Hello,

We make servo motors for builders of packaging and assembly machines. Our trade is motor winding and light-metal work. We need a new 400 W industrial AC servo motor with a 2048-line optical encoder, about 50,000 a year. It is a middle-priced product: cost matters, but not ahead of smooth running.

Our drive gives 200 V three-phase, 2.6 A continuous and 8 A peak. At that we need 1.27 N m at 3000 r/min, 3.82 N m peak, and 4500 r/min at the top. Rotor inertia must stay below 0.25 x 10^-4 kg m2, and cogging below 0.05 N m peak to peak. The encoder gets 5 V and answers on three differential pairs: pole position for 0.2 s after power-up, then A, B and index.

The motor must fit existing machines: 60 mm square flange, four M5 socket screws on a 70 mm circle put in from behind, pilot 50 h7 and 3 mm high. The shaft is 14 h6, stands out 30 mm, and has a 5 x 5 x 20 key. It carries 245 N across, 17.5 mm ahead of the mounting face, and 74 N along its axis either way. Bearings should last 20,000 hours at 3000 r/min.

Please stay within 140 mm behind the mounting face and 2 kg. Only the cable side may stand beyond the 60 mm square, with fittings up to 20 mm high. The power cable must hold a 70 N pull. Both cables end in our 4.2 mm pitch plugs, four-pin and nine-pin.

It runs without a fan in 40 °C air, on an aluminium plate of 250 x 250 x 6 mm, and its outside must stay below 100 °C. There is dust and some coolant splash, but the machine covers the shaft end.

Two limits of ours: the clean room is small, so each motor should pass through it once, and our moulding tools have no unscrewing cores.

Regards

## Design

**What the axis asks for**

1. **Loads.** 1.27 N m at 3000 r/min is 1.27 x 314 = 399 W. The 245 N acts 23.4 mm ahead of the front bearing's centre, and the bearings stand 82.1 mm apart. The front one therefore carries 245 x 105.5 / 82.1 = 315 N and the rear one 70 N.

**Torque and low inertia in a 60 mm square**

2. **Frame.** The heads of the M5 screws need corner recesses. At 10.5 mm square these leave 1 mm beside an 8.5 mm head. The stator can then be 54 mm across, with 2.2 mm of frame left at the recesses and 3 mm at the flats. A die-cast frame with 1° of draft would lose 1.3 mm over its 74.5 mm length, and leave 0.9 mm at the recess. I choose a 6063-T6 extrusion, sawn and bored.

3. **A long, thin rotor.** Torque grows with D²L and inertia with D⁴L. The magnets are 25.2 mm across and 52 mm long. They have 9.3 x 10^-6 kg m2, the shaft under them 6.2 and the rest about 4.8: together 0.20 x 10^-4. A 30 mm rotor of equal torque would be 37 mm long, but reach about 0.27 x 10^-4, over the limit. It would also take 2.4 mm from the depth of the slots.

4. **Magnets.** Two N42SH rings, 2.6 mm thick, are magnetised with eight poles. They are bonded to the shaft with 0.1 mm of elastic silicone, because the steel grows with heat and the rings hardly do. Peak torque shears the bond by only 3820 / (10 x 3267 mm²) = 0.12 MPa. A glass-fibre band covers them and leaves 0.4 mm to the stator.

5. **Cogging.** Twelve teeth and eight poles cog 24 times a turn, so the poles are skewed by 15°, one whole period.

6. **Winding.** Each tooth has its own coil of 59 turns of 0.56 mm wire. With 53 turns of 0.6 mm, hot magnets would leave the peak torque 7% short at 8 A. The thinner wire is 0.61 mm over its enamel, and the coil's room holds 61 turns of it. A needle winding a closed stack would need a lane of about 2 mm between coils. That takes 0.7 mm from coil sides that average 2.6 mm, so a quarter of the turns. Instead each M400-50A sheet is a chain of twelve segments on 0.5 mm webs. The stack is unrolled, wound and rolled shut, and the coils end up just under 0.6 mm apart.

7. **Heat.** At 1.27 N m the wire carries 2.3 / 0.246 = 9.3 A/mm², so its heat needs a short way out. The coils have 59 / 53 x 0.283 / 0.246 = 1.28 times the resistance of 53 turns of 0.6 mm, but these would need 2.6 A and give off the same heat. Epoxy fills the end turns and bonds them to the frame. The stack is 0.1 mm larger than its bore. From 20 to 90 °C the aluminium outgrows the steel by 54 x 11 x 10^-6 x 70 = 0.04 mm, so the fit stays tight, though at the worst tolerances by only 0.1 - 0.055 - 0.042 = 0.003 mm; the grip left must be worked out.

**Keeping the encoder's gap**

8. **The rear bearing locates the shaft.** The disc runs 0.25 mm from its mask. With the front bearing locating, some 89 mm of steel shaft and aluminium housing would differ by 89 x 11 x 10^-6 x 50 = 0.05 mm for 50 K, a fifth of the gap. From the rear bearing's floor to the disc it is 8.85 mm.

9. **Bearings.** The front is a 6202-2Z whose outer ring slides. A wave washer presses it rearward with 110 N, more than the 74 N pull. The rear is a 6001-2RZ, bonded in its seat. A push loads it with 110 + 74 = 184 N. With the 70 N across that equals about 325 N, so its fatigue life is (5400 / 325)³ = 4,600 million turns, or about 25,000 hours. A 10 mm bore bearing would give about 18,000.

10. **Encoder.** The glass disc sits on a hub clamped to the shaft's end, and a shim under the hub sets the gap. At 13 mm radius a line pitch is 0.04 mm, so the disc is centred by its lines on the running shaft, not by its bore. A ring round the disc keeps dust off and holds the infrared emitter. All this lies behind the rear bracket, so the motor is closed before it enters the clean room.

**Housing, cables and splash**

11. **Castings.** Both brackets, the encoder base and the cover are A380 die castings, with their fits, seating faces and holes machined. Four M3 x 85 screws tie the brackets together, with 7 mm of thread in the front one. Four more hold the cover. They share eight lobes beside the recesses.

12. **Power cable.** The frame has a slot open to the rear, so the outlet slides in with its cable attached. Two hooks under the frame's wall and two screws hold it. The gland nut squeezes a rubber bush from 5.4 to 3.7 mm. Outlet and nut are PA6-GF30, and their threads are cut after moulding. The earth lead ends on a bare spot of the rear bracket. Its path to the frame, past paint and gasket, isn't shown: their joint needs a bare metal contact, whose resistance must be tested.

13. **Encoder cable.** It passes a ribbed grommet bonded to its jacket. Its nine wires loop behind the board, so the cover comes right off for service.

14. **Sealing.** Liquid gasket closes the frame's joints, an O-ring the cover and foam the outlet. The shaft passes the front cover with 0.4 mm of room and no lip, since the machine covers that end.

**Making at 50,000 a year**

- Die-cast: brackets, encoder base, encoder cover. The front bracket's pilot, face and bearing seat are turned in one chucking after painting.
- Stamped: 104 sheets per motor in a progressive die, and the bearing cover.
- Moulded: tooth insulators, dust ring, outlet base, gland nut and rubber parts.
- Turned: shaft, then ground between centres (the rear one isn't in the model yet: the M3 hole needs a 60° countersink); disc hub.
- Die-cut: outlet gasket, rating plate and film. The inserting machine cuts the slot liners.
- Bought: bearings, magnets, washer, glass disc and mask, photo-IC, emitter, plugs, screws.

**Assembly, with one visit to the clean room**

1. Bond the stack, fit liners and insulators, wind, roll shut, and solder on the connection board.
2. Shrink the frame on at 170 °C and pour the resin.
3. Bond and band the magnets, balance, magnetise, and press on the front bearing.
4. Fit the front bracket, rotor and rear bearing.
5. Slide in the outlet, solder the leads, screw on the earth lug, and close the rear bracket.
6. Add wave washer and bearing cover. The washer holds the rear bearing on its floor while its adhesive cures. Screw the outlet down and close the gland.
7. In the clean room fit base, detector, shim, hub and disc; align; add dust ring, board and cover.
8. Add the plate and film, the key and the plugs.

**Check against the brief**

- Rated torque at 2.6 A: estimated 1.44 N m with the magnets at 100 °C, where 53 turns would give 1.29. So 1.27 N m takes 2.6 x 1.27 / 1.44 = 2.3 A. The margin is in current, not in heat; to be tested.
- Peak torque at 8 A: not shown. Hot, 53 turns would give 3.56 N m and need 8.8 A for the full peak; 59 turns at 8 A do the work of 53 at 8 x 59 / 53 = 8.9 A. The margin is thin, 1% on an estimate; saturation must be computed before release, and the peak tested hot.
- 4500 r/min: at 0.60 N m/A the motor generates 0.60 x 471 / √3 = 163 V, under the 200 V supply; to be tested cold, when the magnets are strongest, and hot. It leaves less to spare than the 147 V of 53 turns. The drop in the winding comes on top and must be worked out.
- Inertia: met, 0.20 of 0.25 x 10^-4 kg m2.
- Cogging: estimated 0.03 N m if the skew is true to a degree; to be tested.
- Shaft loads: met; 17 MPa of bending at the front bearing, or about 50 with a notch factor of 3, against some 250 that C45 bears lastingly.
- Bearing life: fatigue life met, 25,000 hours at the rear against 20,000. Grease life at this heat is to be worked out from the maker's data and tested.
- Outside temperature: estimated 90 °C, with the encoder at 95 °C; to be tested. The encoder's JST GH plug and socket are rated to 85 °C only, so a type for more heat must replace them. There is no temperature sensor, so the drive must limit the load: its lasting current must be set to 2.3 A, which the buyer has yet to confirm, as 2.6 A would heat the coils 28% more.
- Length: met, 124.5 of 140 mm. Fittings: met, 17.5 of 20 mm. Mass: met, below 1.7 of 2 kg.
- Flange, pilot, shaft, key and plugs: met, with 60 mm square, 70 mm circle, 50 h7 x 3, 14 h6 x 30, 5 x 5 x 20, and 4 and 9 pins at 4.2 mm.
- Encoder lines: met, 2048. Signals: missed. The model's encoder board has no line driver and no switch-over after 0.2 s. Their circuit and its place on the board are still to be worked out, and the photo-IC's pins must be checked against its data sheet.
- Cable pull: estimated 80 N; to be tested.
- Dust and splash: to be tested. The shaft end is not liquid-tight.
- One clean-room visit, no unscrewing cores: met; step 7 only, and threads cut after moulding.
- Price: not costed.

design.py (build123d, millimetres) builds the pieces and their assembly, and ends with product, the parts list, where each made piece names the folder of its shop programs. Its other words: bodies: what moves as one, the first standing still; joins: how the copies of a body hold; joints: a tree, each at 0 in the pose drawn; flexible: thin and springy; cables: drawn only; order: each copy with the way it comes from, and how far; show: about six seconds of the product at work; stands: false if it is held, hung or bolted down; mounted: what a wall, door or bench holds; in_place: wound, tied or threaded where it sits; carries: the load of its use; yearly: how many are made in a year; spec: the ratings, loads, sizes and flows of such a product; drives: what moves each axis; tools: tool points with their payload; tolerances: datums, sizes and fits that matter, by piece. Part 1 of 2:

FILE: design.py
"""AC servo motor, 400 W, 200 V, 3000 r/min, with a 60 mm flange and a 2048-line optical encoder.

Each piece is built along its own z, which runs from the shaft's tip to the rear cover, with y up.
Names that end in _AT are distances behind the mounting face, but GLAND_AT is a height above the frame. 
The mounting face and the pilot are turned after painting, and so are bare metal."""
import math

from build123d import *


# ---------------------------------------------------------------- housing
SQUARE = 60
AXIS_HEIGHT = SQUARE / 2
FRAME_AT, REAR_AT, COVER_AT, BODY_LENGTH = 12.5, 87, 90.5, 124.5
RECESS, RECESS_R, EDGE_R = 10.5, 4, 2  # the corner recesses clear the heads of the mounting screws
SEAM = 0.3  # edge break at each seam
LEAD_IN = 0.3
DRAFT, CORE_DRAFT = 1, 3
SPIGOT_PLAY, SPIGOT_LENGTH, SPIGOT_BORE = 0.03, 2, 49.6
SCREW_CIRCLE, SCREW_ANGLE = 60, 31  # eight lobes: tie screws and cover screws take turns
TIE_ANGLES = [SCREW_ANGLE + 90 * k for k in range(4)]
COVER_ANGLES = [90 - SCREW_ANGLE + 90 * k for k in range(4)]
M2, M2_CORE, M2_CLEAR, M2_PITCH = 2, 1.6, 2.4, 0.4
M3, M3_CORE, M3_CLEAR, M3_PITCH = 3, 2.5, 3.4, 0.5
SMALL_SCREW, TIE_SCREW, COVER_SCREW, HUB_SCREW, EARTH_SCREW = 6, 85, 40, 12, 6  # lengths
DRILL_POINT = 118

# ---------------------------------------------------------------- front bracket: IEC 60072 style flange, 70 circle, pilot 50 h7
FLANGE_T, FLANGE_R = 6, 4
BOLT_CIRCLE, BOLT_HOLE = 70, 5.5
PILOT_D, PILOT_HIGH, PILOT_BORE = 50, 3, 47
FRONT_BEARING = (15, 35, 11)  # 6202-2Z C3, for a tight and warm inner ring; its outer ring slides
POCKET_D, POCKET_FLOOR, CAST_R = 39, 3, 0.8  # cored from behind
RIB_LONG, RIB_WIDE, RIB_TOP = 7, 4.6, 6
LIGHTENING_D = 4.2  # cores in the four idle lobes
TIE_THREAD, TIE_DRILL = 8, 9.5

# ---------------------------------------------------------------- bearing cover
CAP_T, CAP_D, CAP_HOLE = 0.8, 46.4, 15.8
CAP_CUP_D, CAP_CUP_DEEP, CAP_STEP_D, CAP_STEP = 37, 2, 30, 0.6
CAP_BEND_R = 0.5
CAP_CIRCLE, CAP_ANGLES = 42, [90, 210, 330]
WASHER_D, WASHER_BORE, WASHER_T, WASHER_HIGH, WASHER_PRESS = 34.6, 29, 0.5, 1.6, 0.2  # 2.8 high when free: 110 N, more than the rated thrust
WASHER_AT = CAP_T - CAP_CUP_DEEP
FRONT_BEARING_AT = WASHER_AT + WASHER_HIGH

# ---------------------------------------------------------------- frame
FRAME_LENGTH = REAR_AT - FRAME_AT
STATOR_SEAT_D, FRONT_SEAT_D = 54, 53
OUTLET_AT, LEAD_SLOT = 84, 6.2
COVER_THREAD, COVER_DRILL = 9.5, 11
PLATE_AT, PLATE_LONG, PLATE_WIDE, PLATE_T, PLATE_R = 47, 20, 32, 0.2, 2
FILM_OVER, FILM_T, FILM_R = 1.5, 0.1, 0.5

# ---------------------------------------------------------------- stator: 12 teeth, 59 turns of 0.56 wire on each, in star
TEETH, SHEETS, SHEET_T = 12, 104, 0.5
STACK_AT, STACK = 21.5, SHEETS * SHEET_T
STACK_END = STACK_AT + STACK
STATOR_D, STATOR_BORE = STATOR_SEAT_D + 0.1, 26.2  # shrink fit: it stays tight with the frame at 90 C
TOOTH_WIDE, TOOTH_NECK, TOOTH_TIP, TOOTH_ROOT = 4, 14.3, 13.7, 24  # the last three from the axis
SLOT_MOUTH, SLOT_R = 1.5, 0.5
HINGE_WEB, PARTING, TONGUE_WIDE, TONGUE_HIGH = 0.5, 0.02, 1.2, 0.4
PEG_RADIUS, PEG_HOLE, PEG_D, PEG_LONG = 25.1, 1.5, 1.4, 1.5
TOOTH_ANGLES = [360 / TEETH * k for k in range(TEETH)]
HALF_PITCH = 180 / TEETH
LINER_T, LINER_OVER, LINER_FLAP, LINER_LAP = 0.2, 2, 1.4, 0.4
SADDLE_HIGH, CHEEK_HIGH, CHEEK_T = 2.5, 6.5, 1.1
INNER_CHEEK_WIDE, OUTER_CHEEK_WIDE, FOOT_WIDE, FOOT_TO = 6.4, 11, 5, 26.1
COIL_FROM, COIL_TO, COIL_GAP, WIRE_D = TOOTH_NECK + LINER_T, TOOTH_ROOT - LINER_T, 0.3, 0.56  # room for 61 turns of 0.61 over the enamel
RING_BOARD_AT, RING_BOARD_T, RING_BOARD_D, RING_BOARD_BORE = STACK_END + CHEEK_HIGH, 1, 51, 28
COIL_PAD_RADIUS, COIL_PAD_ANGLE, COIL_PAD_HOLE = 16.3, 7.5, 0.8
PHASE_PAD_RADIUS, PHASE_PAD_HOLE, PHASE_ANGLES = 21.2, 1.4, [0, 30, 60]
PHASE_ORDER = "UWV"  # at those angles: fed in the order U, V, W, the shaft turns forward, anticlockwise as seen from the load
RESIN_AT, RESIN_SHOULDER_AT, RESIN_END_AT, RESIN_NOSE_D, RESIN_WELL = 13.8, 14.8, 82.3, 48.6, 4
COLLAR_NOTCH, COLLAR_NOTCH_R, COLLAR_NOTCH_AT = 8, 0.5, 80.5  # board and resin leave room for the outlet's collar at any height of the stack

# ---------------------------------------------------------------- shaft: 14 h6 x 30 with a DIN 6885 key
SHAFT_D, SHAFT_OUT, COLLAR_OUT = 14, 30, 5
KEY_WIDE, KEY_LONG, KEY_SEAT, KEY_FROM_TIP = 5, 20, 3, 2.5
KEY_AT = KEY_FROM_TIP + KEY_LONG / 2 - SHAFT_OUT
KEY_ANGLE, KEYWAY_WIDE = 180, KEY_WIDE - 0.02  # P9
BEARING_FIT = 0.01  # k5 journals
SHOULDER_D, MAGNET_STOP_D, MAGNET_STOP_LONG, NECK_D, STUB_D = 19, 22, 2, 15, 10
ROOT_R, SHAFT_CHAMFER = 0.3, 0.5
RELIEF_LONG, RELIEF_DEEP, RELIEF_ANGLE = 1.2, 0.1, 15  # for the grinding wheel, at the rear bearing's shoulder
STUB_THREAD, STUB_DRILL = 7.5, 9
CENTRE_D, CENTRE_ANGLE = 4, 60  # centre hole in the tip

# ---------------------------------------------------------------- rotor: 8 poles, skewed by 15 degrees (one period of the cogging) over the stack
MAGNET_RINGS, MAGNET_D, MAGNET_BORE, GLUE_LINE, BAND_T = 2, 25.2, 20, 0.1, 0.1
MAGNET_LONG = STACK / MAGNET_RINGS

# ---------------------------------------------------------------- rear bracket
REAR_T = COVER_AT - REAR_AT
REAR_BEARING, REAR_BEARING_AT, REAR_SEAT_PLAY = (12, 28, 8), 84, 0.02  # 6001-2RZ C3, bonded in its seat: it locates the shaft next to the encoder
REAR_FLOOR_AT, FLOOR_RELIEF_D, FLOOR_RELIEF = REAR_BEARING_AT + REAR_BEARING[2], 24, 0.4
STUB_AT = REAR_FLOOR_AT - 0.5
HUB_D, HUB_HOLE, HUB_END_AT = 34, 16.6, 94  # the hole leaves a narrow gap round the disc's hub, against grease and dust
WEB_AT, BASE_AT = 89.5, 92.6
COVER_SEAT_D, SEAL_BORE, SEAL_CORD, SEAL_GROOVE = 51.6, 50, 1, 1.3
BOSS_D, BOSS_RADIUS, BOSS_AT = 9.2, 20.5, 87.3
BASE_SCREW_ANGLES, EARTH_ANGLE = [40, 220], 290
EARTH_SPOT_D, EARTH_SPOT_AT = 6.6, 87.6  # cut after painting, and so bare; the screw's tip stays short of the encoder base
LEAD_GAP, LEAD_GAP_DEEP = 14, 1.5  # gap in the spigot for the power leads
LUG_D, LUG_T, LUG_BARREL, LUG_BARREL_FROM, LUG_LONG = 5.5, 0.8, 3.2, 4.6, 9
LOCK_WASHER = (3.2, 6, 0.4)  # DIN 6798 A

# ---------------------------------------------------------------- encoder
BASE_D, BASE_T, BASE_EAR, BASE_POCKET, BASE_REGISTER = 47, 5.6, 2.4, 5.6, 1.7
POST_RADIUS, POST_D, POST_ANGLES, POST_THREAD, POST_DRILL = 20.5, 4.4, [0, 120, 240], 4.5, 5.7
WIRE_NOTCH, WIRE_NOTCH_FROM = 13, 18.5
DETECTOR_AT, DETECTOR_T = BASE_AT + BASE_T, 1
DETECTOR_FROM, DETECTOR_TO, DETECTOR_WIDE, DETECTOR_CORNER = 8.6, 23.5, 25, (3.2, 5.5)  # it lies on the -x side of the axis
DETECTOR_SCREWS, DETECTOR_HOLE = [(-18.4, 8.9), (-18.4, -8.9)], 2.5  # the holes leave 0.25 each way to align the mask
TRACK_RADIUS = 13
SENSOR, MASK = (5, 5, 0.9), (5, 5, 0.5)
OPTICAL_GAP, SHIM = 0.25, (STUB_D, 16, 0.5)  # the gap is set by the shim under the hub, picked from 0.1 to 1 in steps of 0.05
SENSOR_AT = DETECTOR_AT + DETECTOR_T
MASK_AT = SENSOR_AT + SENSOR[2]
DISC_AT, DISC_D, DISC_BORE, DISC_T = MASK_AT + MASK[2] + OPTICAL_GAP, 32, 10.4, 1  # the bore leaves 0.2 each way to centre the lines
DISC_HUB_D, DISC_HUB_GRIP, DISC_PILOT_D, DISC_PILOT_HIGH, STUB_PLAY = 16, 6, 10, 2.6, 0.02
DISC_HUB_LONG = DISC_AT - REAR_FLOOR_AT - SHIM[2]
SHAFT_END_AT = REAR_FLOOR_AT + DISC_HUB_GRIP - 0.2  # short of the hub's floor with any shim, so that the hub's screw clamps the bearing's inner ring
MAIN_BOARD_AT, MAIN_BOARD_D, MAIN_BOARD_T, MAIN_BOARD_HOLE, BOARD_SCREW_HOLE = 109, 47, 1.2, 6.5, 2.2
DUST_RING_D, DUST_RING_WALL, DUST_RING_HIGH, DUST_EAR_T, DUST_EAR_WIDE = 36.2, 1.2, 9.3, 1.5, 5.4
POST_TOP_AT = MAIN_BOARD_AT - DUST_EAR_T
BRIDGE_WIDE, BRIDGE_T = 8, 3
LED_D, LED_FLANGE, LED_FLANGE_T, LED_CAN, LED_HIGH, LED_STAND_OFF, LED_PITCH, LED_HOLE = 4.7, 5.4, 0.4, 4, 5.2, 0.5, 2.54, 0.9  # TO-46 with a lens
LINK_RADIUS, LINK_WAYS, LINK_PITCH, LINK_PIN, LINK_HOLE = 21.3, 10, 1.27, 0.4, 0.65
LINK_SOCKET, LINK_GRIP = (1.8, LINK_WAYS * LINK_PITCH + 0.4, 4.4), 3.2
SOCKET, SOCKET_Y, WIRE_PITCH, WIRE_HIGH = (14.5, 4.1, 4.3), -12.5, 1.25, 2.1  # JST GH, 9 ways; it faces away from the grommet, which leaves the wires slack
BOARD_PLUG, BARB_WIDE, BARB_LONG, BARB_HIGH, BARB_IN = (12.5, 5.7, 3), 3, 1.2, 0.3, 0.9

# ---------------------------------------------------------------- encoder cover
COVER_LENGTH = BODY_LENGTH - COVER_AT
COVER_END_T, COVER_EDGE_R = 2.5, 0.8
COVER_ROOM_D, COVER_ROOM_R, COVER_ROOM_DRAFT, COVER_SEAT_DEEP = 51, 2, 1.8, 2.6
LOBE_CORE_D, LOBE_CORE_DEEP, LOBE_CORE_DRAFT = 6, 24, 2
HEAD_CORE_D = 6.4  # four cores take the heads of the tie screws, wherever these stand in their holes
NOTCH_DEEP, NOTCH_R = 6, 3.5
GROMMET_AT, GROMMET_HOLE = 97, 8
GROMMET_FLANGE_D, GROMMET_FLANGE_T, GROMMET_HIGH, GROMMET_TAIL_D = 9, 1.2, 6.6, 7.6
GROMMET_RIBS, GROMMET_RIB_D, GROMMET_RIB_T, GROMMET_RIB_PITCH = 3, 8.4, 1, 1.8
GROMMET_NECK, GROMMET_SQUEEZE, GROMMET_LIP_D, GROMMET_LIP = 4.7, 0.25, 9.6, 1.4

# ---------------------------------------------------------------- power outlet
POWER_CABLE, ENCODER_CABLE, POWER_LEAD, SIGNAL_WIRE = 7, 6, 1.3, 0.9
OUTLET_WIDE, OUTLET_LONG, OUTLET_HIGH, OUTLET_R = 21, 14.4, 5, 1
OUTLET_SCREW_X, OUTLET_SCREW_AT, OUTLET_STEP, OUTLET_STEP_R = 8.3, (REAR_AT + COVER_AT) / 2, 2.4, 2.3
OUTLET_THREAD, OUTLET_DRILL = 4.3, 5.3
OUTLET_NOTCH_FROM, GLAND_FOOT_D, GLAND_AT = -4, 13.6, OUTLET_HIGH + 1.5
GLAND_D, GLAND_PITCH, GLAND_HIGH, GLAND_RUN_OUT = 12, 1, 5.5, 1  # M12 x 1
COLLAR_D, COLLAR_LONG, LEAD_BORE, JACKET_BORE, JACKET_STOP = 5.9, 2.5, 4.2, 7.3, 2.5
HOOK_SPAN, HOOK_FROM, HOOK_TO, HOOK_DEEP, HOOK_PLAY = 9.6, -2, 1.6, 5.2, 0.05  # two hooks under the frame's wall
BUSH_D, BUSH_LONG, BUSH_SQUEEZE = 10.8, 5.4, 1.7  # it overfills its room in the nut, and so closes on the cable
GASKET, GASKET_HOLE, GASKET_T, GASKET_ROOM = (14.4, 12), (9.8, 6), 2, 1.35  # foam, to bridge the seam under it
COVER_RELIEF, COVER_RELIEF_DEEP = 1, 0.4  # where the outlet base overhangs the cover
NUT_FLATS, NUT_HEX, NUT_D, NUT_HIGH, NUT_R, NUT_HOLE, NUT_ANGLE = 15, 5.5, 14.4, 11, 1.6, 7.8, 38
NUT_MOUTH_D, NUT_MOUTH, NUT_THREAD = 12.3, 1.5, 7  # where its thread begins and ends
NUT_SEAT = GLAND_HIGH + BUSH_LONG - BUSH_SQUEEZE

# ---------------------------------------------------------------- cable ends: 4.2 pitch crimp plugs
PIN_PITCH, PLUG_BODY, PLUG_LONG, PLUG_WALL = 4.2, 13, 24, 0.7
SLEEVE_LONG, SLEEVE_T = 15, 0.9

UP = (Align.CENTER, Align.CENTER, Align.MIN)
DOWN = (Align.CENTER, Align.CENTER, Align.MAX)


def polar(radius, angle):
    return radius * math.cos(math.radians(angle)), radius * math.sin(math.radians(angle))


def rotated(point, angle):
    c, s = polar(1, angle)
    return (point[0] * c - point[1] * s, point[0] * s + point[1] * c, *point[2:])


def slope(angle):
    return math.tan(math.radians(angle))


def outline(corners, plane=Plane.XY):
    """A sketch through corners (x, y); a third number rounds that corner."""
    with BuildSketch() as sketch:
        Polygon(*[corner[:2] for corner in corners], align=None)
        for x, y, radius in (corner for corner in corners if len(corner) == 3):
            fillet(sketch.vertices().sort_by_distance((x, y, 0))[0], radius)
    return plane * sketch.sketch


def section(corners):
    """Half a section (radius, z), to be revolved about z."""
    return outline(corners, Plane.XZ)


def drill_holes(planes, d, depth, core=None, core_depth=None):
    """Blind holes that enter against each plane's z; with a core size, a thread over its tap drill."""
    r, end = (core or d) / 2, core_depth or depth
    thread = [(d / 2, 0), (d / 2, -depth), (r, -depth)] if core else [(r, 0)]
    corners = [(0, 0), *thread, (r, -end), (0, -end - r / slope(DRILL_POINT / 2))]
    for plane in planes:
        side = Plane(plane.origin, x_dir=plane.x_dir, z_dir=-plane.y_dir)
        revolve(outline(corners, side), Axis(plane.origin, plane.z_dir), mode=Mode.SUBTRACT)


def facing(points, z, way):
    return [Plane((x, y, z), z_dir=(0, 0, way)) for x, y in points]


def rim(part, radius, z):
    """The circular edge of that radius at that z."""
    return part.edges().filter_by(GeomType.CIRCLE).filter_by(lambda e: abs(e.radius - radius) < 0.004 and (e.arc_center - Vector(0, 0, z)).length < 0.004)


SHOULDER = SQUARE / 2 - RECESS
BODY_CORNERS = [rotated(corner, 90 * k) for k in range(4) for corner in ((SQUARE / 2, SHOULDER, EDGE_R), (SHOULDER, SHOULDER, RECESS_R), (SHOULDER, SQUARE / 2, EDGE_R))]
TIE_POINTS = [polar(SCREW_CIRCLE / 2, a) for a in TIE_ANGLES]
COVER_POINTS = [polar(SCREW_CIRCLE / 2, a) for a in COVER_ANGLES]
LOBE_CORES = [(HEAD_CORE_D, TIE_POINTS), (LOBE_CORE_D, COVER_POINTS)]
BOLT_POINTS = [polar(BOLT_CIRCLE / 2, 45 + 90 * k) for k in range(4)]
CAP_POINTS = [polar(CAP_CIRCLE / 2, a) for a in CAP_ANGLES]
BASE_SCREW_POINTS = [polar(BOSS_RADIUS, a) for a in BASE_SCREW_ANGLES]
EARTH_POINT = polar(BOSS_RADIUS, EARTH_ANGLE)
POST_POINTS = [polar(POST_RADIUS, a) for a in POST_ANGLES]
LINK_POINTS = [(-LINK_RADIUS, LINK_PITCH * (k - (LINK_WAYS - 1) / 2)) for k in range(LINK_WAYS)]
LED_POINTS = [(-TRACK_RADIUS, side * LED_PITCH / 2) for side in (1, -1)]
COIL_PADS = [polar(COIL_PAD_RADIUS, a + side * COIL_PAD_ANGLE) for a in TOOTH_ANGLES for side in (-1, 1)]
PHASE_PADS = [polar(PHASE_PAD_RADIUS, a - COIL_PAD_ANGLE) for a in PHASE_ANGLES]


# ================================================================ housing
def make_front_bracket():
    """Origin on the mounting face."""
    spigot_d = FRONT_SEAT_D - SPIGOT_PLAY
    with BuildPart() as bracket:
        extrude(outline(BODY_CORNERS), amount=FRAME_AT, taper=DRAFT)
        chamfer(bracket.faces().sort_by(Axis.Z)[-1].edges(), SEAM)
        with BuildSketch():
            RectangleRounded(SQUARE, SQUARE, FLANGE_R)
        extrude(amount=FLANGE_T, taper=DRAFT)
        Cylinder(PILOT_D / 2, PILOT_HIGH, align=DOWN)
        with Locations((0, 0, FRAME_AT)):
            Cylinder(spigot_d / 2, SPIGOT_LENGTH, align=UP)
            Cone(SPIGOT_BORE / 2, SPIGOT_BORE / 2 + SPIGOT_LENGTH * slope(CORE_DRAFT), SPIGOT_LENGTH, align=UP, mode=Mode.SUBTRACT)
        # recess for the bearing cover, and the bearing's seat
        with Locations((0, 0, CAP_T)):
            Cylinder(PILOT_BORE / 2, PILOT_HIGH + CAP_T, align=DOWN, mode=Mode.SUBTRACT)
        Hole(FRONT_BEARING[1] / 2)
        chamfer(rim(bracket, PILOT_D / 2, -PILOT_HIGH) + rim(bracket, FRONT_BEARING[1] / 2, CAP_T) + rim(bracket, spigot_d / 2, FRAME_AT + SPIGOT_LENGTH), LEAD_IN)
        # a ring pocket, crossed by three low ribs that take the bearing cover's screws
        lean = (FRAME_AT - POCKET_FLOOR) * slope(CORE_DRAFT)
        revolve(section([(POCKET_D / 2, FRAME_AT), (POCKET_D / 2 + lean, POCKET_FLOOR, CAST_R), (SPIGOT_BORE / 2 - lean, POCKET_FLOOR, CAST_R), (SPIGOT_BORE / 2, FRAME_AT)]), Axis.Z, mode=Mode.SUBTRACT)
        with BuildSketch(Plane.XY.offset(POCKET_FLOOR)):
            with PolarLocations((POCKET_D + SPIGOT_BORE) / 4, len(CAP_ANGLES), CAP_ANGLES[0]):
                Rectangle(RIB_LONG, RIB_WIDE)
        extrude(amount=RIB_TOP - POCKET_FLOOR, taper=CORE_DRAFT)
        with Locations(*COVER_POINTS):
            with Locations((0, 0, FRAME_AT)):
                Cone(LIGHTENING_D / 2 - (FRAME_AT - POCKET_FLOOR) * slope(CORE_DRAFT), LIGHTENING_D / 2, FRAME_AT - POCKET_FLOOR, align=DOWN, mode=Mode.SUBTRACT)
        with Locations(*BOLT_POINTS):
            Cylinder(BOLT_HOLE / 2, FLANGE_T, align=UP, mode=Mode.SUBTRACT)
        drill_holes(facing(TIE_POINTS, FRAME_AT, 1), M3, TIE_THREAD, M3_CORE, TIE_DRILL)
        with Locations(*CAP_POINTS):
            Hole(M2 / 2)
    return bracket.part


def cap_face(side):
    """The bearing cover's outer (0) or inner (1) face from the axis to the rim: a low step, the cup, the flange."""
    t, top = side * CAP_T, -CAP_CUP_DEEP
    tight, wide = CAP_BEND_R + (1 - side) * CAP_T, CAP_BEND_R + t
    step = CAP_STEP_D / 2 - t * slope(45 / 2)
    return [(0, top - CAP_STEP + t), (step - CAP_STEP, top - CAP_STEP + t, tight), (step, top + t, wide), (CAP_CUP_D / 2 - t, top + t, tight), (CAP_CUP_D / 2 - t, t, wide), (CAP_D / 2, t)]


def make_bearing_cover():
    """Pressed cap that holds the wave washer against the front bearing's outer ring. Origin on the mounting face."""
    with BuildPart() as cover:
        revolve(section(cap_face(0) + cap_face(1)[::-1]), Axis.Z)
        Hole(CAP_HOLE / 2)
        with Locations(*CAP_POINTS):
            Hole(M2_CLEAR / 2)
    return cover.part


def make_frame():
    """Origin on the front end."""
    with BuildPart() as frame:
        extrude(outline(BODY_CORNERS), amount=FRAME_LENGTH)
        chamfer(frame.faces().sort_by(Axis.Z)[-1].edges(), SEAM)
        # the seam's edge stays square under the outlet's gasket
        with Locations((0, SQUARE / 2, FRAME_LENGTH)):
            Box(OUTLET_LONG, 1, 1, align=(Align.CENTER, Align.MAX, Align.MAX))
        Hole(FRONT_SEAT_D / 2)
        with Locations((0, 0, STACK_AT - FRAME_AT)):
            Cylinder(STATOR_SEAT_D / 2, FRAME_LENGTH, align=UP, mode=Mode.SUBTRACT)
        chamfer(rim(frame, FRONT_SEAT_D / 2, 0) + rim(frame, STATOR_SEAT_D / 2, FRAME_LENGTH), LEAD_IN)
        with Locations(*TIE_POINTS):
            Hole(M3_CLEAR / 2)
        drill_holes(facing(COVER_POINTS, FRAME_LENGTH, 1), M3, COVER_THREAD, M3_CORE, COVER_DRILL)
        # slot for the power leads, open to the rear
        with BuildSketch(Plane.XZ.offset(-SQUARE / 2)):
            with Locations((0, FRAME_LENGTH)):
                SlotCenterToCenter(2 * (REAR_AT - OUTLET_AT), LEAD_SLOT, rotation=90)
        extrude(amount=RECESS, mode=Mode.SUBTRACT)
    return frame.part


def make_rear_bracket():
    """Origin on the face that meets the frame."""
    web, base, hub_end, boss, front = (at - REAR_AT for at in (WEB_AT, BASE_AT, HUB_END_AT, BOSS_AT, REAR_BEARING_AT))
    spigot_d, cover_d, hub_d = STATOR_SEAT_D - SPIGOT_PLAY, COVER_SEAT_D - SPIGOT_PLAY, HUB_D - SPIGOT_PLAY
    seat_d, lean = REAR_BEARING[1] + REAR_SEAT_PLAY, slope(CORE_DRAFT)
    with BuildPart() as bracket:
        extrude(outline(BODY_CORNERS), amount=REAR_T, taper=DRAFT)
        chamfer(bracket.faces().sort_by(Axis.Z)[-1].edges(), SEAM)
        # the outlet base's seat is milled level with the frame
        with Locations((0, SQUARE / 2, 0)):
            Box(OUTLET_WIDE, 1, REAR_T - SEAM, align=(Align.CENTER, Align.MAX, Align.MIN))
        Cylinder(spigot_d / 2, SPIGOT_LENGTH, align=DOWN)
        Cylinder(cover_d / 2, base, align=UP)
        Cylinder(hub_d / 2, hub_end, align=UP)
        chamfer(rim(bracket, spigot_d / 2, -SPIGOT_LENGTH) + rim(bracket, cover_d / 2, base) + rim(bracket, hub_d / 2, hub_end), LEAD_IN)
        # the front is cored out between the spigot and the bearing boss
        revolve(section([(0, -SPIGOT_LENGTH), (SPIGOT_BORE / 2 + (web + SPIGOT_LENGTH) * lean, -SPIGOT_LENGTH), (SPIGOT_BORE / 2, web, CAST_R), (0, web)]), Axis.Z, mode=Mode.SUBTRACT)
        revolve(section([(0, front), (HUB_D / 2 - (web - front) * lean, front), (HUB_D / 2, web, CAST_R), (HUB_D / 2 + 2 * CAST_R, web), (0, base)]), Axis.Z)
        with Locations(*[(x, y, web) for x, y in (*BASE_SCREW_POINTS, EARTH_POINT)]):
            Cone(BOSS_D / 2, BOSS_D / 2 + (web - boss) * lean, web - boss, align=DOWN)
        with Locations((0, STATOR_SEAT_D / 2, -SPIGOT_LENGTH)):
            Box(LEAD_GAP, RECESS, LEAD_GAP_DEEP, align=UP, mode=Mode.SUBTRACT)
        with Locations((*EARTH_POINT, EARTH_SPOT_AT - REAR_AT)):
            Cylinder(EARTH_SPOT_D / 2, EARTH_SPOT_AT - BOSS_AT, align=DOWN, mode=Mode.SUBTRACT)
        # bearing seat; its floor bears on the outer ring only
        with Locations((0, 0, front)):
            Cylinder(seat_d / 2, REAR_BEARING[2], align=UP, mode=Mode.SUBTRACT)
            Cylinder(FLOOR_RELIEF_D / 2, REAR_BEARING[2] + FLOOR_RELIEF, align=UP, mode=Mode.SUBTRACT)
        Hole(HUB_HOLE / 2)
        chamfer(rim(bracket, seat_d / 2, front), LEAD_IN)
        with BuildSketch(Plane.XY.offset(REAR_T)):
            Circle(COVER_SEAT_D / 2)
            Circle(SEAL_BORE / 2, mode=Mode.SUBTRACT)
        extrude(amount=SEAL_GROOVE, mode=Mode.SUBTRACT)
        with Locations(*TIE_POINTS, *COVER_POINTS):
            Hole(M3_CLEAR / 2)
        with Locations(*BASE_SCREW_POINTS):
            Hole(M2 / 2)
        with Locations(EARTH_POINT):
            Hole(M3 / 2)
        drill_holes([Plane((side * OUTLET_SCREW_X, SQUARE / 2, OUTLET_SCREW_AT - REAR_AT), z_dir=(0, 1, 0)) for side in (1, -1)], M2, OUTLET_THREAD, M2_CORE, OUTLET_DRILL)
    return bracket.part


def cover_skin():
    """The cover's outside, with a round room in it. Origin on the rim."""
    room = COVER_LENGTH - COVER_END_T
    with BuildPart() as skin:
        extrude(outline(BODY_CORNERS), amount=COVER_LENGTH, taper=DRAFT)
        fillet(skin.faces().sort_by(Axis.Z)[-1].edges(), COVER_EDGE_R)
        revolve(section([(0, 0), (COVER_ROOM_D / 2, 0), (COVER_ROOM_D / 2 - room * slope(COVER_ROOM_DRAFT), room, COVER_ROOM_R), (0, room)]), Axis.Z, mode=Mode.SUBTRACT)
    return skin.part


def make_encoder_cover():
    x, y = COVER_POINTS[0]
    notch = [(x - NOTCH_R, y - NOTCH_R, NOTCH_R), (x + RECESS, y - NOTCH_R), (x + RECESS, y + RECESS), (x - NOTCH_R, y + RECESS)]
    with BuildPart() as cover:
        add(cover_skin())
        # a notch beside each corner sinks the head of a cover screw
        for k in range(len(COVER_ANGLES)):
            extrude(outline([rotated(corner, 90 * k) for corner in notch], Plane.XY.offset(COVER_LENGTH - NOTCH_DEEP)), amount=NOTCH_DEEP, taper=-CORE_DRAFT, mode=Mode.SUBTRACT)
        Cylinder(COVER_SEAT_D / 2, COVER_SEAT_DEEP, align=UP, mode=Mode.SUBTRACT)
        chamfer(rim(cover, COVER_SEAT_D / 2, 0), LEAD_IN)
        for d, points in LOBE_CORES:
            with Locations(*points):
                Cone(d / 2, d / 2 - LOBE_CORE_DEEP * slope(LOBE_CORE_DRAFT), LOBE_CORE_DEEP, align=UP, mode=Mode.SUBTRACT)
        fillet(cover.edges().filter_by(GeomType.CIRCLE).filter_by_position(Axis.Z, LOBE_CORE_DEEP - 0.01, LOBE_CORE_DEEP + 0.01), 0.5)
        with Locations(*COVER_POINTS):
            Hole(M3_CLEAR / 2)
        with BuildSketch(Plane.XZ.offset(-SQUARE / 2)):
            with Locations((0, GROMMET_AT - COVER_AT)):
                Circle(GROMMET_HOLE / 2)
        extrude(amount=RECESS, mode=Mode.SUBTRACT)
        with BuildSketch(Plane.XZ.offset(-SQUARE / 2)):
            SlotCenterToCenter(OUTLET_WIDE, 2 * COVER_RELIEF)
        extrude(amount=COVER_RELIEF_DEEP, mode=Mode.SUBTRACT)
    return cover.part


def make_rating_plate():
    with BuildPart() as plate:
        with BuildSketch():
            RectangleRounded(PLATE_LONG, PLATE_WIDE, PLATE_R)
        extrude(amount=PLATE_T)
    return plate.part


def make_plate_film():
    # A clear film guards the rating plate; its margin is rubbed down on the frame, and drawn flat
    with BuildPart() as film:
        with BuildSketch():
            RectangleRounded(PLATE_LONG + 2 * FILM_OVER, PLATE_WIDE + 2 * FILM_OVER, FILM_R)
        extrude(amount=FILM_T)
    return film.part


# ================================================================ stator
def slot_corners(mouth):
    """One slot about +x, with its mouth drawn in as far as that radius."""
    wall = [rotated(corner, -HALF_PITCH) for corner in ((TOOTH_NECK, TOOTH_WIDE / 2, SLOT_R), (TOOTH_ROOT, TOOTH_WIDE / 2, SLOT_R))]
    side = [(mouth, -SLOT_MOUTH / 2), (TOOTH_TIP, -SLOT_MOUTH / 2, SLOT_R / 2), *wall]
    bottom = (TOOTH_ROOT / math.cos(math.radians(HALF_PITCH)), 0, 2 * SLOT_R)
    return [*side, bottom, *[(x, -y, *r) for x, y, *r in side[::-1]]]


def parting_line(k):
    """The cut behind slot k, about +x: out round a tongue to the hinge's web, or right through at the chain's ends."""
    hinge = STATOR_D / 2 - HINGE_WEB
    line = [(TOOTH_ROOT, 0), (hinge - TONGUE_WIDE, 0), (hinge - TONGUE_WIDE + TONGUE_HIGH, TONGUE_HIGH), (hinge - TONGUE_HIGH, TONGUE_HIGH), (hinge, 0)]
    return line if k else [*line, (STATOR_D / 2 + 0.2, 0)]


def make_stator_lamination():
    """A chain of twelve tongue-and-groove segments, hinged by webs at the rim: the stack is unrolled for winding, and rolled shut again."""
    slot = outline(slot_corners(STATOR_BORE / 2 - 1))
    cuts = [Rot(0, 0, angle + HALF_PITCH) * outline([(x, y - side * PARTING / 2) for side in (1, -1) for x, y in parting_line(k)[::side]]) for k, angle in enumerate(TOOTH_ANGLES)]
    with BuildPart() as lamination:
        with BuildSketch():
            Circle(STATOR_D / 2)
            Circle(STATOR_BORE / 2, mode=Mode.SUBTRACT)
            with PolarLocations(PEG_RADIUS, TEETH):
                Circle(PEG_HOLE / 2, mode=Mode.SUBTRACT)
            with PolarLocations(0, TEETH, HALF_PITCH):
                add(slot, mode=Mode.SUBTRACT)
            add(cuts, mode=Mode.SUBTRACT)
        extrude(amount=SHEET_T)
    return lamination.part


def coil_build(radius):
    """How thick the winding lies on a tooth's flank at that distance from the axis."""
    return radius * slope(HALF_PITCH) - COIL_GAP - TOOTH_WIDE / 2 - LINER_T


def liner_face(inset):
    """Round one side of a coil whose tooth points along x, moved in by inset: under the tip, up the flank, along the yoke, and back over the coil."""
    flank, root, bend, end = TOOTH_WIDE / 2 + inset, TOOTH_ROOT - inset, SLOT_R - inset, TOOTH_NECK + LINER_LAP
    over = flank + 2 * (LINER_T - inset)
    return [(TOOTH_NECK + inset, TOOTH_WIDE / 2 + LINER_FLAP), (TOOTH_NECK + inset, flank, bend), (root, flank, bend), (root, over + coil_build(root), bend), (end, over + coil_build(end))]


def make_slot_liner():
    """One to each side of a coil. Its long flap is folded over after winding, so that two layers part the phases in a slot."""
    with BuildPart() as liner:
        extrude(outline(liner_face(0) + liner_face(LINER_T)[::-1]), amount=STACK + 2 * LINER_OVER, dir=(0, 0, 1))
    return liner.part


def make_tooth_insulator():
    """A saddle for the end turns between two cheeks; z = 0 lies on the stack, and the tooth points along x."""
    with BuildPart() as insulator:
        with Locations(((TOOTH_NECK + TOOTH_ROOT) / 2, 0)):
            Box(TOOTH_ROOT - TOOTH_NECK + CHEEK_T, TOOTH_WIDE, SADDLE_HIGH, align=UP)
        fillet(insulator.edges().filter_by(Axis.X).group_by(Axis.Z)[-1], SLOT_R)
        with Locations(((TOOTH_ROOT + FOOT_TO) / 2, 0)):
            Box(FOOT_TO - TOOTH_ROOT, FOOT_WIDE, SADDLE_HIGH, align=UP)
        with BuildSketch():
            with Locations((TOOTH_NECK - CHEEK_T / 2, 0)):
                RectangleRounded(CHEEK_T, INNER_CHEEK_WIDE, 0.3)
            with Locations((TOOTH_ROOT + CHEEK_T / 2, 0)):
                RectangleRounded(CHEEK_T, OUTER_CHEEK_WIDE, 0.3)
        extrude(amount=CHEEK_HIGH, taper=DRAFT)
        with Locations((PEG_RADIUS, 0)):
            Cylinder(PEG_D / 2, PEG_LONG, align=DOWN)
        chamfer(insulator.faces().sort_by(Axis.Z)[0].edges(), LEAD_IN)
    return insulator.part


def coil_body(start, end, wrap=0):
    """The winding's outside between two distances from the axis, with a wrap on its long sides."""
    with BuildPart() as body:
        for radius in (start, end):
            with BuildSketch(Plane.YZ.offset(radius)):
                RectangleRounded(TOOTH_WIDE + 2 * (LINER_T + coil_build(radius) + wrap), STACK + 2 * (SADDLE_HIGH + coil_build(radius)), SLOT_R + coil_build(radius))
        loft(ruled=True)
    return body.part


def make_coil():
    """Wound round a tooth that points along x; origin on the axis, amid the stack."""
    with BuildPart() as coil:
        add(coil_body(COIL_FROM, COIL_TO))
        with BuildSketch(Plane.YZ):
            RectangleRounded(TOOTH_WIDE + 2 * LINER_T, STACK + 2 * SADDLE_HIGH, SLOT_R)
        extrude(amount=TOOTH_ROOT, mode=Mode.SUBTRACT)
        for end in (0, -1):
            chamfer(coil.faces().sort_by(Axis.X)[end].inner_wires()[0].edges(), SLOT_R - LINER_T)
        chamfer(coil.faces().sort_by(Axis.X)[-1].outer_wire().edges(), 0.4)
    return coil.part


COLLAR_NOTCH_CORNERS = [(-COLLAR_NOTCH / 2, TOOTH_ROOT, COLLAR_NOTCH_R), (COLLAR_NOTCH / 2, TOOTH_ROOT, COLLAR_NOTCH_R), (COLLAR_NOTCH / 2, SQUARE / 2), (-COLLAR_NOTCH / 2, SQUARE / 2)]


def make_connection_board():
    """Joins the coils in three strings of four, and these in a star."""
    with BuildPart() as board:
        with BuildSketch():
            Circle(RING_BOARD_D / 2)
            Circle(RING_BOARD_BORE / 2, mode=Mode.SUBTRACT)
            with Locations(*COIL_PADS):
                Circle(COIL_PAD_HOLE / 2, mode=Mode.SUBTRACT)
            with Locations(*PHASE_PADS):
                Circle(PHASE_PAD_HOLE / 2, mode=Mode.SUBTRACT)
        extrude(amount=RING_BOARD_T)
        extrude(outline(COLLAR_NOTCH_CORNERS), amount=RING_BOARD_T, mode=Mode.SUBTRACT)
    return board.part


def make_stator_resin():
    """Cast in the frame round a mandrel: it shuts in the end turns and the board, and leads their heat to the frame. Origin on the mounting face."""
    bore, nose, board_top = STATOR_BORE / 2, RESIN_NOSE_D / 2, RING_BOARD_AT + RING_BOARD_T
    winding, notch = coil_body(TOOTH_NECK, TOOTH_ROOT, LINER_T), outline(COLLAR_NOTCH_CORNERS)
    with BuildPart() as insulator:
        for x, wide in ((TOOTH_NECK - CHEEK_T / 2, INNER_CHEEK_WIDE), (TOOTH_ROOT + CHEEK_T / 2, OUTER_CHEEK_WIDE)):
            with Locations((x, 0)):
                Box(CHEEK_T, wide, STACK + 2 * CHEEK_HIGH)
        with Locations(((TOOTH_ROOT + FOOT_TO) / 2, 0)):
            Box(FOOT_TO - TOOTH_ROOT, FOOT_WIDE, STACK + 2 * SADDLE_HIGH)
    with BuildPart() as resin:
        revolve(section([(bore, RESIN_AT), (nose, RESIN_AT), (nose, RESIN_SHOULDER_AT), (FRONT_SEAT_D / 2, RESIN_SHOULDER_AT), (FRONT_SEAT_D / 2, STACK_AT), (bore, STACK_AT)]), Axis.Z)
        revolve(section([(bore, STACK_END), (STATOR_SEAT_D / 2, STACK_END), (STATOR_SEAT_D / 2, board_top), (nose, board_top), (nose, RESIN_END_AT), (bore, RESIN_END_AT)]), Axis.Z)
        # it shuts the slots' mouths; what soaks in between wires and liners is not drawn
        with BuildSketch(Plane.XY.offset(STACK_AT)):
            with PolarLocations(bore, TEETH, HALF_PITCH):
                Rectangle(2 * (COIL_FROM - bore), SLOT_MOUTH)
            Circle(bore, mode=Mode.SUBTRACT)
        extrude(amount=STACK)
        with Locations((0, 0, STACK_AT + STACK / 2)):
            with PolarLocations(0, TEETH):
                add(winding + insulator.part, mode=Mode.SUBTRACT)
        with BuildSketch(Plane.XY.offset(RING_BOARD_AT)):
            Circle(RING_BOARD_D / 2)
            Circle(RING_BOARD_BORE / 2, mode=Mode.SUBTRACT)
            add(notch, mode=Mode.SUBTRACT)
        extrude(amount=RING_BOARD_T, mode=Mode.SUBTRACT)
        # the mould's plug for the frame's slot leaves room for the outlet's collar
        extrude(Pos(0, 0, COLLAR_NOTCH_AT) * notch, amount=RESIN_END_AT - COLLAR_NOTCH_AT, mode=Mode.SUBTRACT)
        # round the coils' ends; and three wells, in which the phase leads are soldered and sealed
        with Locations(*[(x, y, RING_BOARD_AT) for x, y in COIL_PADS]):
            Cylinder(COIL_PAD_HOLE / 2, CHEEK_HIGH - SADDLE_HIGH, align=DOWN, mode=Mode.SUBTRACT)
        with Locations(*[(x, y, board_top) for x, y in PHASE_PADS]):
            Cylinder(RESIN_WELL / 2, RESIN_END_AT - board_top, align=UP, mode=Mode.SUBTRACT)
    return resin.part


# ================================================================ rotor
# the shaft from its tip to its rear end: diameter, and where that step ends
SHAFT_STEPS = [
    (SHAFT_D, -COLLAR_OUT),
    (FRONT_BEARING[0] + BEARING_FIT, FRONT_BEARING_AT + FRONT_BEARING[2]),
    (SHOULDER_D, STACK_AT - MAGNET_STOP_LONG),
    (MAGNET_STOP_D, STACK_AT),
    (MAGNET_BORE - 2 * GLUE_LINE, STACK_END),
    (NECK_D, REAR_BEARING_AT),
    (REAR_BEARING[0] + BEARING_FIT, STUB_AT),
    (STUB_D - STUB_PLAY, SHAFT_END_AT),
]


def shaft_corners():
    """The shaft's outline (radius, z): every high step has a chamfer on its edge and a radius at its root, and a low one is a plain bevel."""
    corners = [(SHAFT_D / 2 - SHAFT_CHAMFER, -SHAFT_OUT), (SHAFT_D / 2, SHAFT_CHAMFER - SHAFT_OUT)]
    for (d, z), (next_d, _) in zip(SHAFT_STEPS, SHAFT_STEPS[1:]):
        small, large, way = min(d, next_d) / 2, max(d, next_d) / 2, 1 if next_d > d else -1
        if large - small < 1:
            step = [(small, z), (large, z + way * (large - small) / slope(30))]
        else:
            step = [(small, z, ROOT_R), (large - LEAD_IN, z), (large, z + way * LEAD_IN)]
        corners += step[::way]
    end = SHAFT_STEPS[-1][0] / 2
    return [*corners, (end, SHAFT_END_AT - SHAFT_CHAMFER), (end - SHAFT_CHAMFER, SHAFT_END_AT)]


def relief_corners():
    """The relief in the rear journal (radius, z): down its run-out, along its floor and up the shoulder."""
    journal, run = (REAR_BEARING[0] + BEARING_FIT) / 2, 1 / slope(RELIEF_ANGLE)
    floor, end = journal - RELIEF_DEEP, REAR_BEARING_AT + RELIEF_LONG
    return [(journal + LEAD_IN, end + LEAD_IN * run), (floor, end - RELIEF_DEEP * run), (floor, REAR_BEARING_AT, ROOT_R), (NECK_D / 2, REAR_BEARING_AT)]


def make_shaft():
    """Origin in the plane of the mounting face; the keyway looks along +x."""
    with BuildPart() as shaft:
        revolve(section([(0, -SHAFT_OUT), *shaft_corners(), (0, SHAFT_END_AT)]), Axis.Z)
        revolve(section(relief_corners()), Axis.Z, mode=Mode.SUBTRACT)
        with Locations((0, 0, -SHAFT_OUT)):
            Cone(CENTRE_D / 2, 0, CENTRE_D / 2 / slope(CENTRE_ANGLE / 2), align=UP, mode=Mode.SUBTRACT)
        drill_holes(facing([(0, 0)], SHAFT_END_AT, 1), M3, STUB_THREAD, M3_CORE, STUB_DRILL)
        with BuildSketch(Plane.YZ.offset(SHAFT_D / 2 - KEY_SEAT)):
            with Locations((0, KEY_AT)):
                SlotOverall(KEY_LONG, KEYWAY_WIDE, rotation=90)
        extrude(amount=KEY_SEAT, mode=Mode.SUBTRACT)
    return shaft.part


def make_magnet():
    with BuildPart() as magnet:
        Cylinder(MAGNET_D / 2, MAGNET_LONG, align=UP)
        Hole(MAGNET_BORE / 2)
        chamfer(rim(magnet, MAGNET_BORE / 2, 0) + rim(magnet, MAGNET_BORE / 2, MAGNET_LONG), LEAD_IN)
    return magnet.part


def make_tube(bore, wall, long):
    with BuildPart() as tube:
        Cylinder(bore / 2 + wall, long, align=UP)
        Hole(bore / 2)
    return tube.part


def make_washer(bore, outside, thick):
    return make_tube(bore, (outside - bore) / 2, thick)


def make_magnet_band():
    return make_tube(MAGNET_D, BAND_T, STACK)


def make_key():
    with BuildPart() as key:
        with BuildSketch():
            SlotOverall(KEY_LONG, KEY_WIDE)
        extrude(amount=KEY_WIDE)
        chamfer(key.faces().sort_by(Axis.Z)[0].edges() + key.faces().sort_by(Axis.Z)[-1].edges(), LEAD_IN)
    return key.part


def make_inner_ring(bore, outside, wide):
    with BuildPart() as ring:
        Cylinder((bore + 0.32 * (outside - bore)) / 2, wide, align=UP)
        Hole(bore / 2)
        fillet(rim(ring, bore / 2, 0) + rim(ring, bore / 2, wide), SHAFT_CHAMFER)
        with Locations((0, 0, wide / 2)):
            Torus((bore + outside) / 4, 0.15 * (outside - bore) + 0.02, mode=Mode.SUBTRACT)
    return ring.part


def make_outer_ring(bore, outside, wide):
    """With balls, cage and shields."""
    with BuildPart() as ring:
        Cylinder(outside / 2, wide, align=UP)
        fillet(ring.edges().filter_by(GeomType.CIRCLE), SHAFT_CHAMFER)
        Hole((bore + 0.34 * (outside - bore)) / 2)
        with Locations((0, 0, 0), (0, 0, wide)):
            Cylinder((bore + 0.7 * (outside - bore)) / 2, 0.5, mode=Mode.SUBTRACT)
        with Locations((0, 0, wide / 2)):
            Torus((bore + outside) / 4, 0.15 * (outside - bore))
    return ring.part


def make_wave_washer():
    wave, turns = (WASHER_HIGH + WASHER_PRESS - WASHER_T) / 2, range(0, 360, 10)
    edges = [Edge.make_spline([(*polar(d / 2, a), wave + polar(wave, 3 * a)[0]) for a in turns], periodic=True) for d in (WASHER_BORE, WASHER_D)]
    with BuildPart() as washer:
        extrude(Face.make_surface_from_curves(*edges), amount=WASHER_T, dir=(0, 0, 1))
    return washer.part


# ================================================================ encoder
# a way past base and board for the cable's wires
NOTCH_CORNERS = [(-WIRE_NOTCH / 2, WIRE_NOTCH_FROM, 1.5), (WIRE_NOTCH / 2, WIRE_NOTCH_FROM, 1.5), (WIRE_NOTCH / 2, SQUARE / 2), (-WIRE_NOTCH / 2, SQUARE / 2)]


def make_encoder_base():
    """Origin on the face that lies on the rear bracket."""
    top = POST_TOP_AT - BASE_AT
    with BuildPart() as base:
        Cone(BASE_D / 2, BASE_D / 2 - BASE_T * slope(2 * DRAFT), BASE_T, align=UP)
        extrude(outline(NOTCH_CORNERS), amount=BASE_T, taper=-2 * DRAFT, mode=Mode.SUBTRACT)
        with Locations(*[(x, y, BASE_T) for x, y in POST_POINTS]):
            Cone(POST_D / 2 + (top - BASE_T) * slope(1.5), POST_D / 2, top - BASE_T, align=UP)
        Cylinder(HUB_D / 2, BASE_REGISTER, align=UP, mode=Mode.SUBTRACT)
        Hole(HUB_HOLE / 2)
        chamfer(rim(base, HUB_D / 2, 0), LEAD_IN)
        with BuildSketch(Plane.XY.offset(BASE_EAR)):
            with PolarLocations(BOSS_RADIUS + BASE_POCKET / 2, len(BASE_SCREW_ANGLES), BASE_SCREW_ANGLES[0]):
                SlotCenterToCenter(BASE_POCKET, BASE_POCKET)
        extrude(amount=BASE_T - BASE_EAR, taper=-CORE_DRAFT, mode=Mode.SUBTRACT)
        with Locations(*BASE_SCREW_POINTS):
            Hole(M2_CLEAR / 2)
        with Locations(*DETECTOR_SCREWS):
            Hole(M2 / 2)
        # room for the link's soldered ends
        with BuildSketch(Plane.XY.offset(BASE_T)):
            with Locations((-LINK_RADIUS - 1, 0)):
                RectangleRounded(5, LINK_WAYS * LINK_PITCH + 1, 1)
        extrude(amount=-1.5, taper=CORE_DRAFT, mode=Mode.SUBTRACT)
        drill_holes(facing(POST_POINTS, top, 1), M2, POST_THREAD, M2_CORE, POST_DRILL)
    return base.part


def make_detector_board():
    cut_x, cut_y = DETECTOR_CORNER
    side = [(-DETECTOR_FROM, DETECTOR_WIDE / 2, 1), (cut_x - DETECTOR_TO, DETECTOR_WIDE / 2, 1), (-DETECTOR_TO, DETECTOR_WIDE / 2 - cut_y, 1)]
    with BuildPart() as board:
        extrude(outline([*side, *[(x, -y, r) for x, y, r in side[::-1]]]), amount=DETECTOR_T, dir=(0, 0, 1))
        with Locations(*DETECTOR_SCREWS):
            Hole(DETECTOR_HOLE / 2)
        with Locations(*LINK_POINTS):
            Hole(LINK_HOLE / 2)
    return board.part


def make_main_board():
    with BuildPart() as board:
        Cylinder(MAIN_BOARD_D / 2, MAIN_BOARD_T, align=UP)
        extrude(outline(NOTCH_CORNERS), amount=MAIN_BOARD_T, mode=Mode.SUBTRACT)
        Hole(MAIN_BOARD_HOLE / 2)
        with Locations(*POST_POINTS):
            Hole(BOARD_SCREW_HOLE / 2)
        with Locations(*LINK_POINTS):
            Hole(LINK_HOLE / 2)
        with Locations(*LED_POINTS):
            Hole(LED_HOLE / 2)
    return board.part


def make_block(size):
    with BuildPart() as block:
        Box(*size, align=UP)
    return block.part


def make_board_link():
    """A long pin header; origin on the detector board."""
    tail = DETECTOR_T + 0.5
    with BuildPart() as link:
        Box(2, LINK_WAYS * LINK_PITCH, 2.5, align=UP)
        with Locations(*[(0, y, -tail) for _, y in LINK_POINTS]):
            Box(LINK_PIN, LINK_PIN, tail + MAIN_BOARD_AT - LINK_SOCKET[2] + LINK_GRIP - SENSOR_AT, align=UP)
    return link.part

def make_link_socket():
    """Hangs under the main board, which so lifts off the link; origin on the board."""
    with BuildPart() as socket:
        Box(*LINK_SOCKET, align=DOWN)
        with Locations(*[(0, y) for _, y in LINK_POINTS]):
            Box(LINK_PIN, LINK_PIN, MAIN_BOARD_T + 1, align=UP)
            with Locations((0, 0, -LINK_SOCKET[2])):
                Box(LINK_PIN, LINK_PIN, LINK_GRIP + 0.7, align=UP, mode=Mode.SUBTRACT)
    return socket.part


def make_disc_hub():
    """Origin on the face that carries the disc."""
    with BuildPart() as hub:
        Cylinder(DISC_HUB_D / 2, DISC_HUB_LONG, align=DOWN)
        Cylinder(DISC_PILOT_D / 2, DISC_PILOT_HIGH, align=UP)
        with Locations((0, 0, -DISC_HUB_LONG)):
            Cylinder(STUB_D / 2, DISC_HUB_GRIP, align=UP, mode=Mode.SUBTRACT)
        Hole(M3_CLEAR / 2)
        chamfer(rim(hub, STUB_D / 2, -DISC_HUB_LONG) + rim(hub, DISC_HUB_D / 2, -DISC_HUB_LONG) + rim(hub, DISC_PILOT_D / 2, DISC_PILOT_HIGH), LEAD_IN)
    return hub.part


def make_code_disc():
    return make_washer(DISC_BORE, DISC_D, DISC_T)


def make_dust_ring():
    """Surrounds the disc and holds the emitter over it. Origin on the face under the main board."""
    outer, inner, lean = DUST_RING_D / 2, DUST_RING_D / 2 - DUST_RING_WALL, DUST_RING_HIGH * slope(DRAFT)
    with BuildPart() as ring:
        revolve(section([(inner, 0), (outer, 0), (outer - lean, -DUST_RING_HIGH), (inner + lean, -DUST_RING_HIGH)]), Axis.Z)
        with BuildSketch():
            with PolarLocations(POST_RADIUS - DUST_EAR_WIDE / 2, len(POST_ANGLES), POST_ANGLES[0]):
                SlotCenterToCenter(DUST_EAR_WIDE, DUST_EAR_WIDE)
            Circle(inner + 0.5, mode=Mode.SUBTRACT)
            with Locations(*POST_POINTS):
                Circle(M2_CLEAR / 2, mode=Mode.SUBTRACT)
        extrude(amount=-DUST_EAR_T)
        with BuildSketch():
            with Locations((-TRACK_RADIUS - BRIDGE_WIDE / 2, 0)):
                SlotCenterToCenter(BRIDGE_WIDE, BRIDGE_WIDE)
            Circle(inner + 0.5, mode=Mode.INTERSECT)
        extrude(amount=-BRIDGE_T)
        with Locations((-TRACK_RADIUS, 0)):
            CounterBoreHole(LED_D / 2 + 0.05, LED_FLANGE / 2 + 0.1, LED_STAND_OFF + LED_FLANGE_T)
    return ring.part


def make_emitter():
    """A lamp in a can, with a lens, on its insulating spacer; origin on the board, leads cut to it."""
    with BuildPart() as lamp:
        Cylinder(LED_D / 2, LED_STAND_OFF, align=UP)
        with Locations((0, 0, LED_STAND_OFF)):
            Cylinder(LED_D / 2 - 0.4, LED_HIGH, align=UP)
            fillet(rim(lamp, LED_D / 2 - 0.4, LED_STAND_OFF + LED_HIGH), LED_HIGH - LED_CAN)
            Cylinder(LED_D / 2, LED_CAN, align=UP)
            Cylinder(LED_FLANGE / 2, LED_FLANGE_T, align=UP)
            with GridLocations(LED_PITCH, 0, 2, 1):
                Cylinder(0.225, LED_STAND_OFF + MAIN_BOARD_T + 1, align=DOWN)
    return lamp.part


def make_board_socket():
    """Its mouth looks along +y; a rib off the middle keys the plug, whose barb catches in the window."""
    with BuildPart() as socket:
        Box(*SOCKET, align=UP)
        with Locations((0, SOCKET[1] / 2, WIRE_HIGH)):
            Box(BOARD_PLUG[0], BOARD_PLUG[1], BOARD_PLUG[2], mode=Mode.SUBTRACT)
        with Locations((BOARD_PLUG[0] / 2, SOCKET[1] / 2, WIRE_HIGH + BOARD_PLUG[2] / 2)):
            Box(1, BOARD_PLUG[1], 1, mode=Mode.SUBTRACT)
        with Locations((0, SOCKET[1] / 2 - BARB_IN - BARB_LONG / 2, WIRE_HIGH)):
            Box(BARB_WIDE + 0.2, BARB_LONG + 0.1, SOCKET[2], align=UP, mode=Mode.SUBTRACT)
    return socket.part


def make_board_plug():
    with BuildPart() as plug:
        Box(*BOARD_PLUG)
        with Locations((BOARD_PLUG[0] / 2, 0, BOARD_PLUG[2] / 2)):
            Box(1, BOARD_PLUG[1], 1)
        top = BOARD_PLUG[2] / 2
        extrude(outline([(-BARB_IN, top), (-BARB_IN, top + BARB_HIGH), (-BARB_IN - BARB_LONG, top)], Plane.YZ), amount=BARB_WIDE / 2, both=True)
    return plug.part


# ================================================================ cable outlets
OUTLET_SCREWS = [(OUTLET_SCREW_AT - OUTLET_AT, side * OUTLET_SCREW_X) for side in (1, -1)]


def make_outlet_base():
    """Origin on the frame, under the cable; x points to the rear and z up."""
    top, lean = GLAND_AT + GLAND_HIGH, slope(DRAFT)
    # the hooks slide in under the frame's wall, whose bore they follow, and hold the front down against the cable's pull
    with BuildPart() as hooks:
        with BuildSketch(Plane.XY.offset(-HOOK_DEEP)):
            SlotOverall(HOOK_SPAN, COLLAR_D, rotation=90)
        extrude(amount=HOOK_DEEP - COLLAR_LONG)
        with Locations((0, 0, -SQUARE / 2)):
            Cylinder(STATOR_SEAT_D / 2 - HOOK_PLAY, COLLAR_D, rotation=(0, 90, 0), mode=Mode.INTERSECT)
        with Locations((HOOK_FROM, 0)):
            Box(HOOK_TO - HOOK_FROM, HOOK_SPAN, 2 * HOOK_DEEP, align=(Align.MIN, Align.CENTER, Align.CENTER), mode=Mode.INTERSECT)
    with BuildPart() as base:
        with BuildSketch():
            RectangleRounded(OUTLET_LONG, OUTLET_WIDE, OUTLET_R)
        extrude(amount=OUTLET_HIGH, taper=DRAFT)
        fillet(base.faces().sort_by(Axis.Z)[-1].edges(), 0.4)
        # the rear corners step down for the screws
        for x, y in OUTLET_SCREWS:
            side = math.copysign(1, y)
            step = [(x - OUTLET_STEP_R, y - side * OUTLET_STEP_R, OUTLET_STEP_R), (OUTLET_LONG, y - side * OUTLET_STEP_R), (OUTLET_LONG, side * OUTLET_WIDE), (x - OUTLET_STEP_R, side * OUTLET_WIDE)]
            extrude(outline(step, Plane.XY.offset(OUTLET_STEP)), amount=OUTLET_HIGH, dir=(0, 0, 1), mode=Mode.SUBTRACT)
        Cylinder(GLAND_FOOT_D / 2, GLAND_AT, align=UP)
        Cylinder(GLAND_D / 2, top, align=UP)
        chamfer(rim(base, GLAND_D / 2, top), LEAD_IN)
        # room for the gasket, and a notch in each side, through which the mould's slides reach over the hooks
        with BuildSketch():
            SlotOverall(GASKET[0] + 0.2, GASKET[1] + 0.2, rotation=90)
            with Locations((OUTLET_NOTCH_FROM, 0)):
                Rectangle(HOOK_TO - OUTLET_NOTCH_FROM, OUTLET_WIDE, align=(Align.MIN, Align.CENTER))
        extrude(amount=GASKET_ROOM, mode=Mode.SUBTRACT)
        # the collar stands in the frame's slot; its lower rear is cut away for the rear bracket's spigot
        with Locations((0, 0, GASKET_ROOM)):
            Cylinder(COLLAR_D / 2, GASKET_ROOM + HOOK_DEEP, align=DOWN)
        with Locations((HOOK_TO, 0, -COLLAR_LONG)):
            Box(COLLAR_D, COLLAR_D, HOOK_DEEP, align=(Align.MIN, Align.CENTER, Align.MAX), mode=Mode.SUBTRACT)
        add(hooks.part)
        # ways for the cable's jacket and its leads
        revolve(section([(0, top), (JACKET_BORE / 2 + (top - JACKET_STOP) * lean, top), (JACKET_BORE / 2, JACKET_STOP), (LEAD_BORE / 2, JACKET_STOP),
                         (LEAD_BORE / 2 - (JACKET_STOP + HOOK_DEEP) * lean, -HOOK_DEEP), (0, -HOOK_DEEP)]), Axis.Z, mode=Mode.SUBTRACT)
        with Locations(*OUTLET_SCREWS):
            Hole(M2_CLEAR / 2)
    return base.part
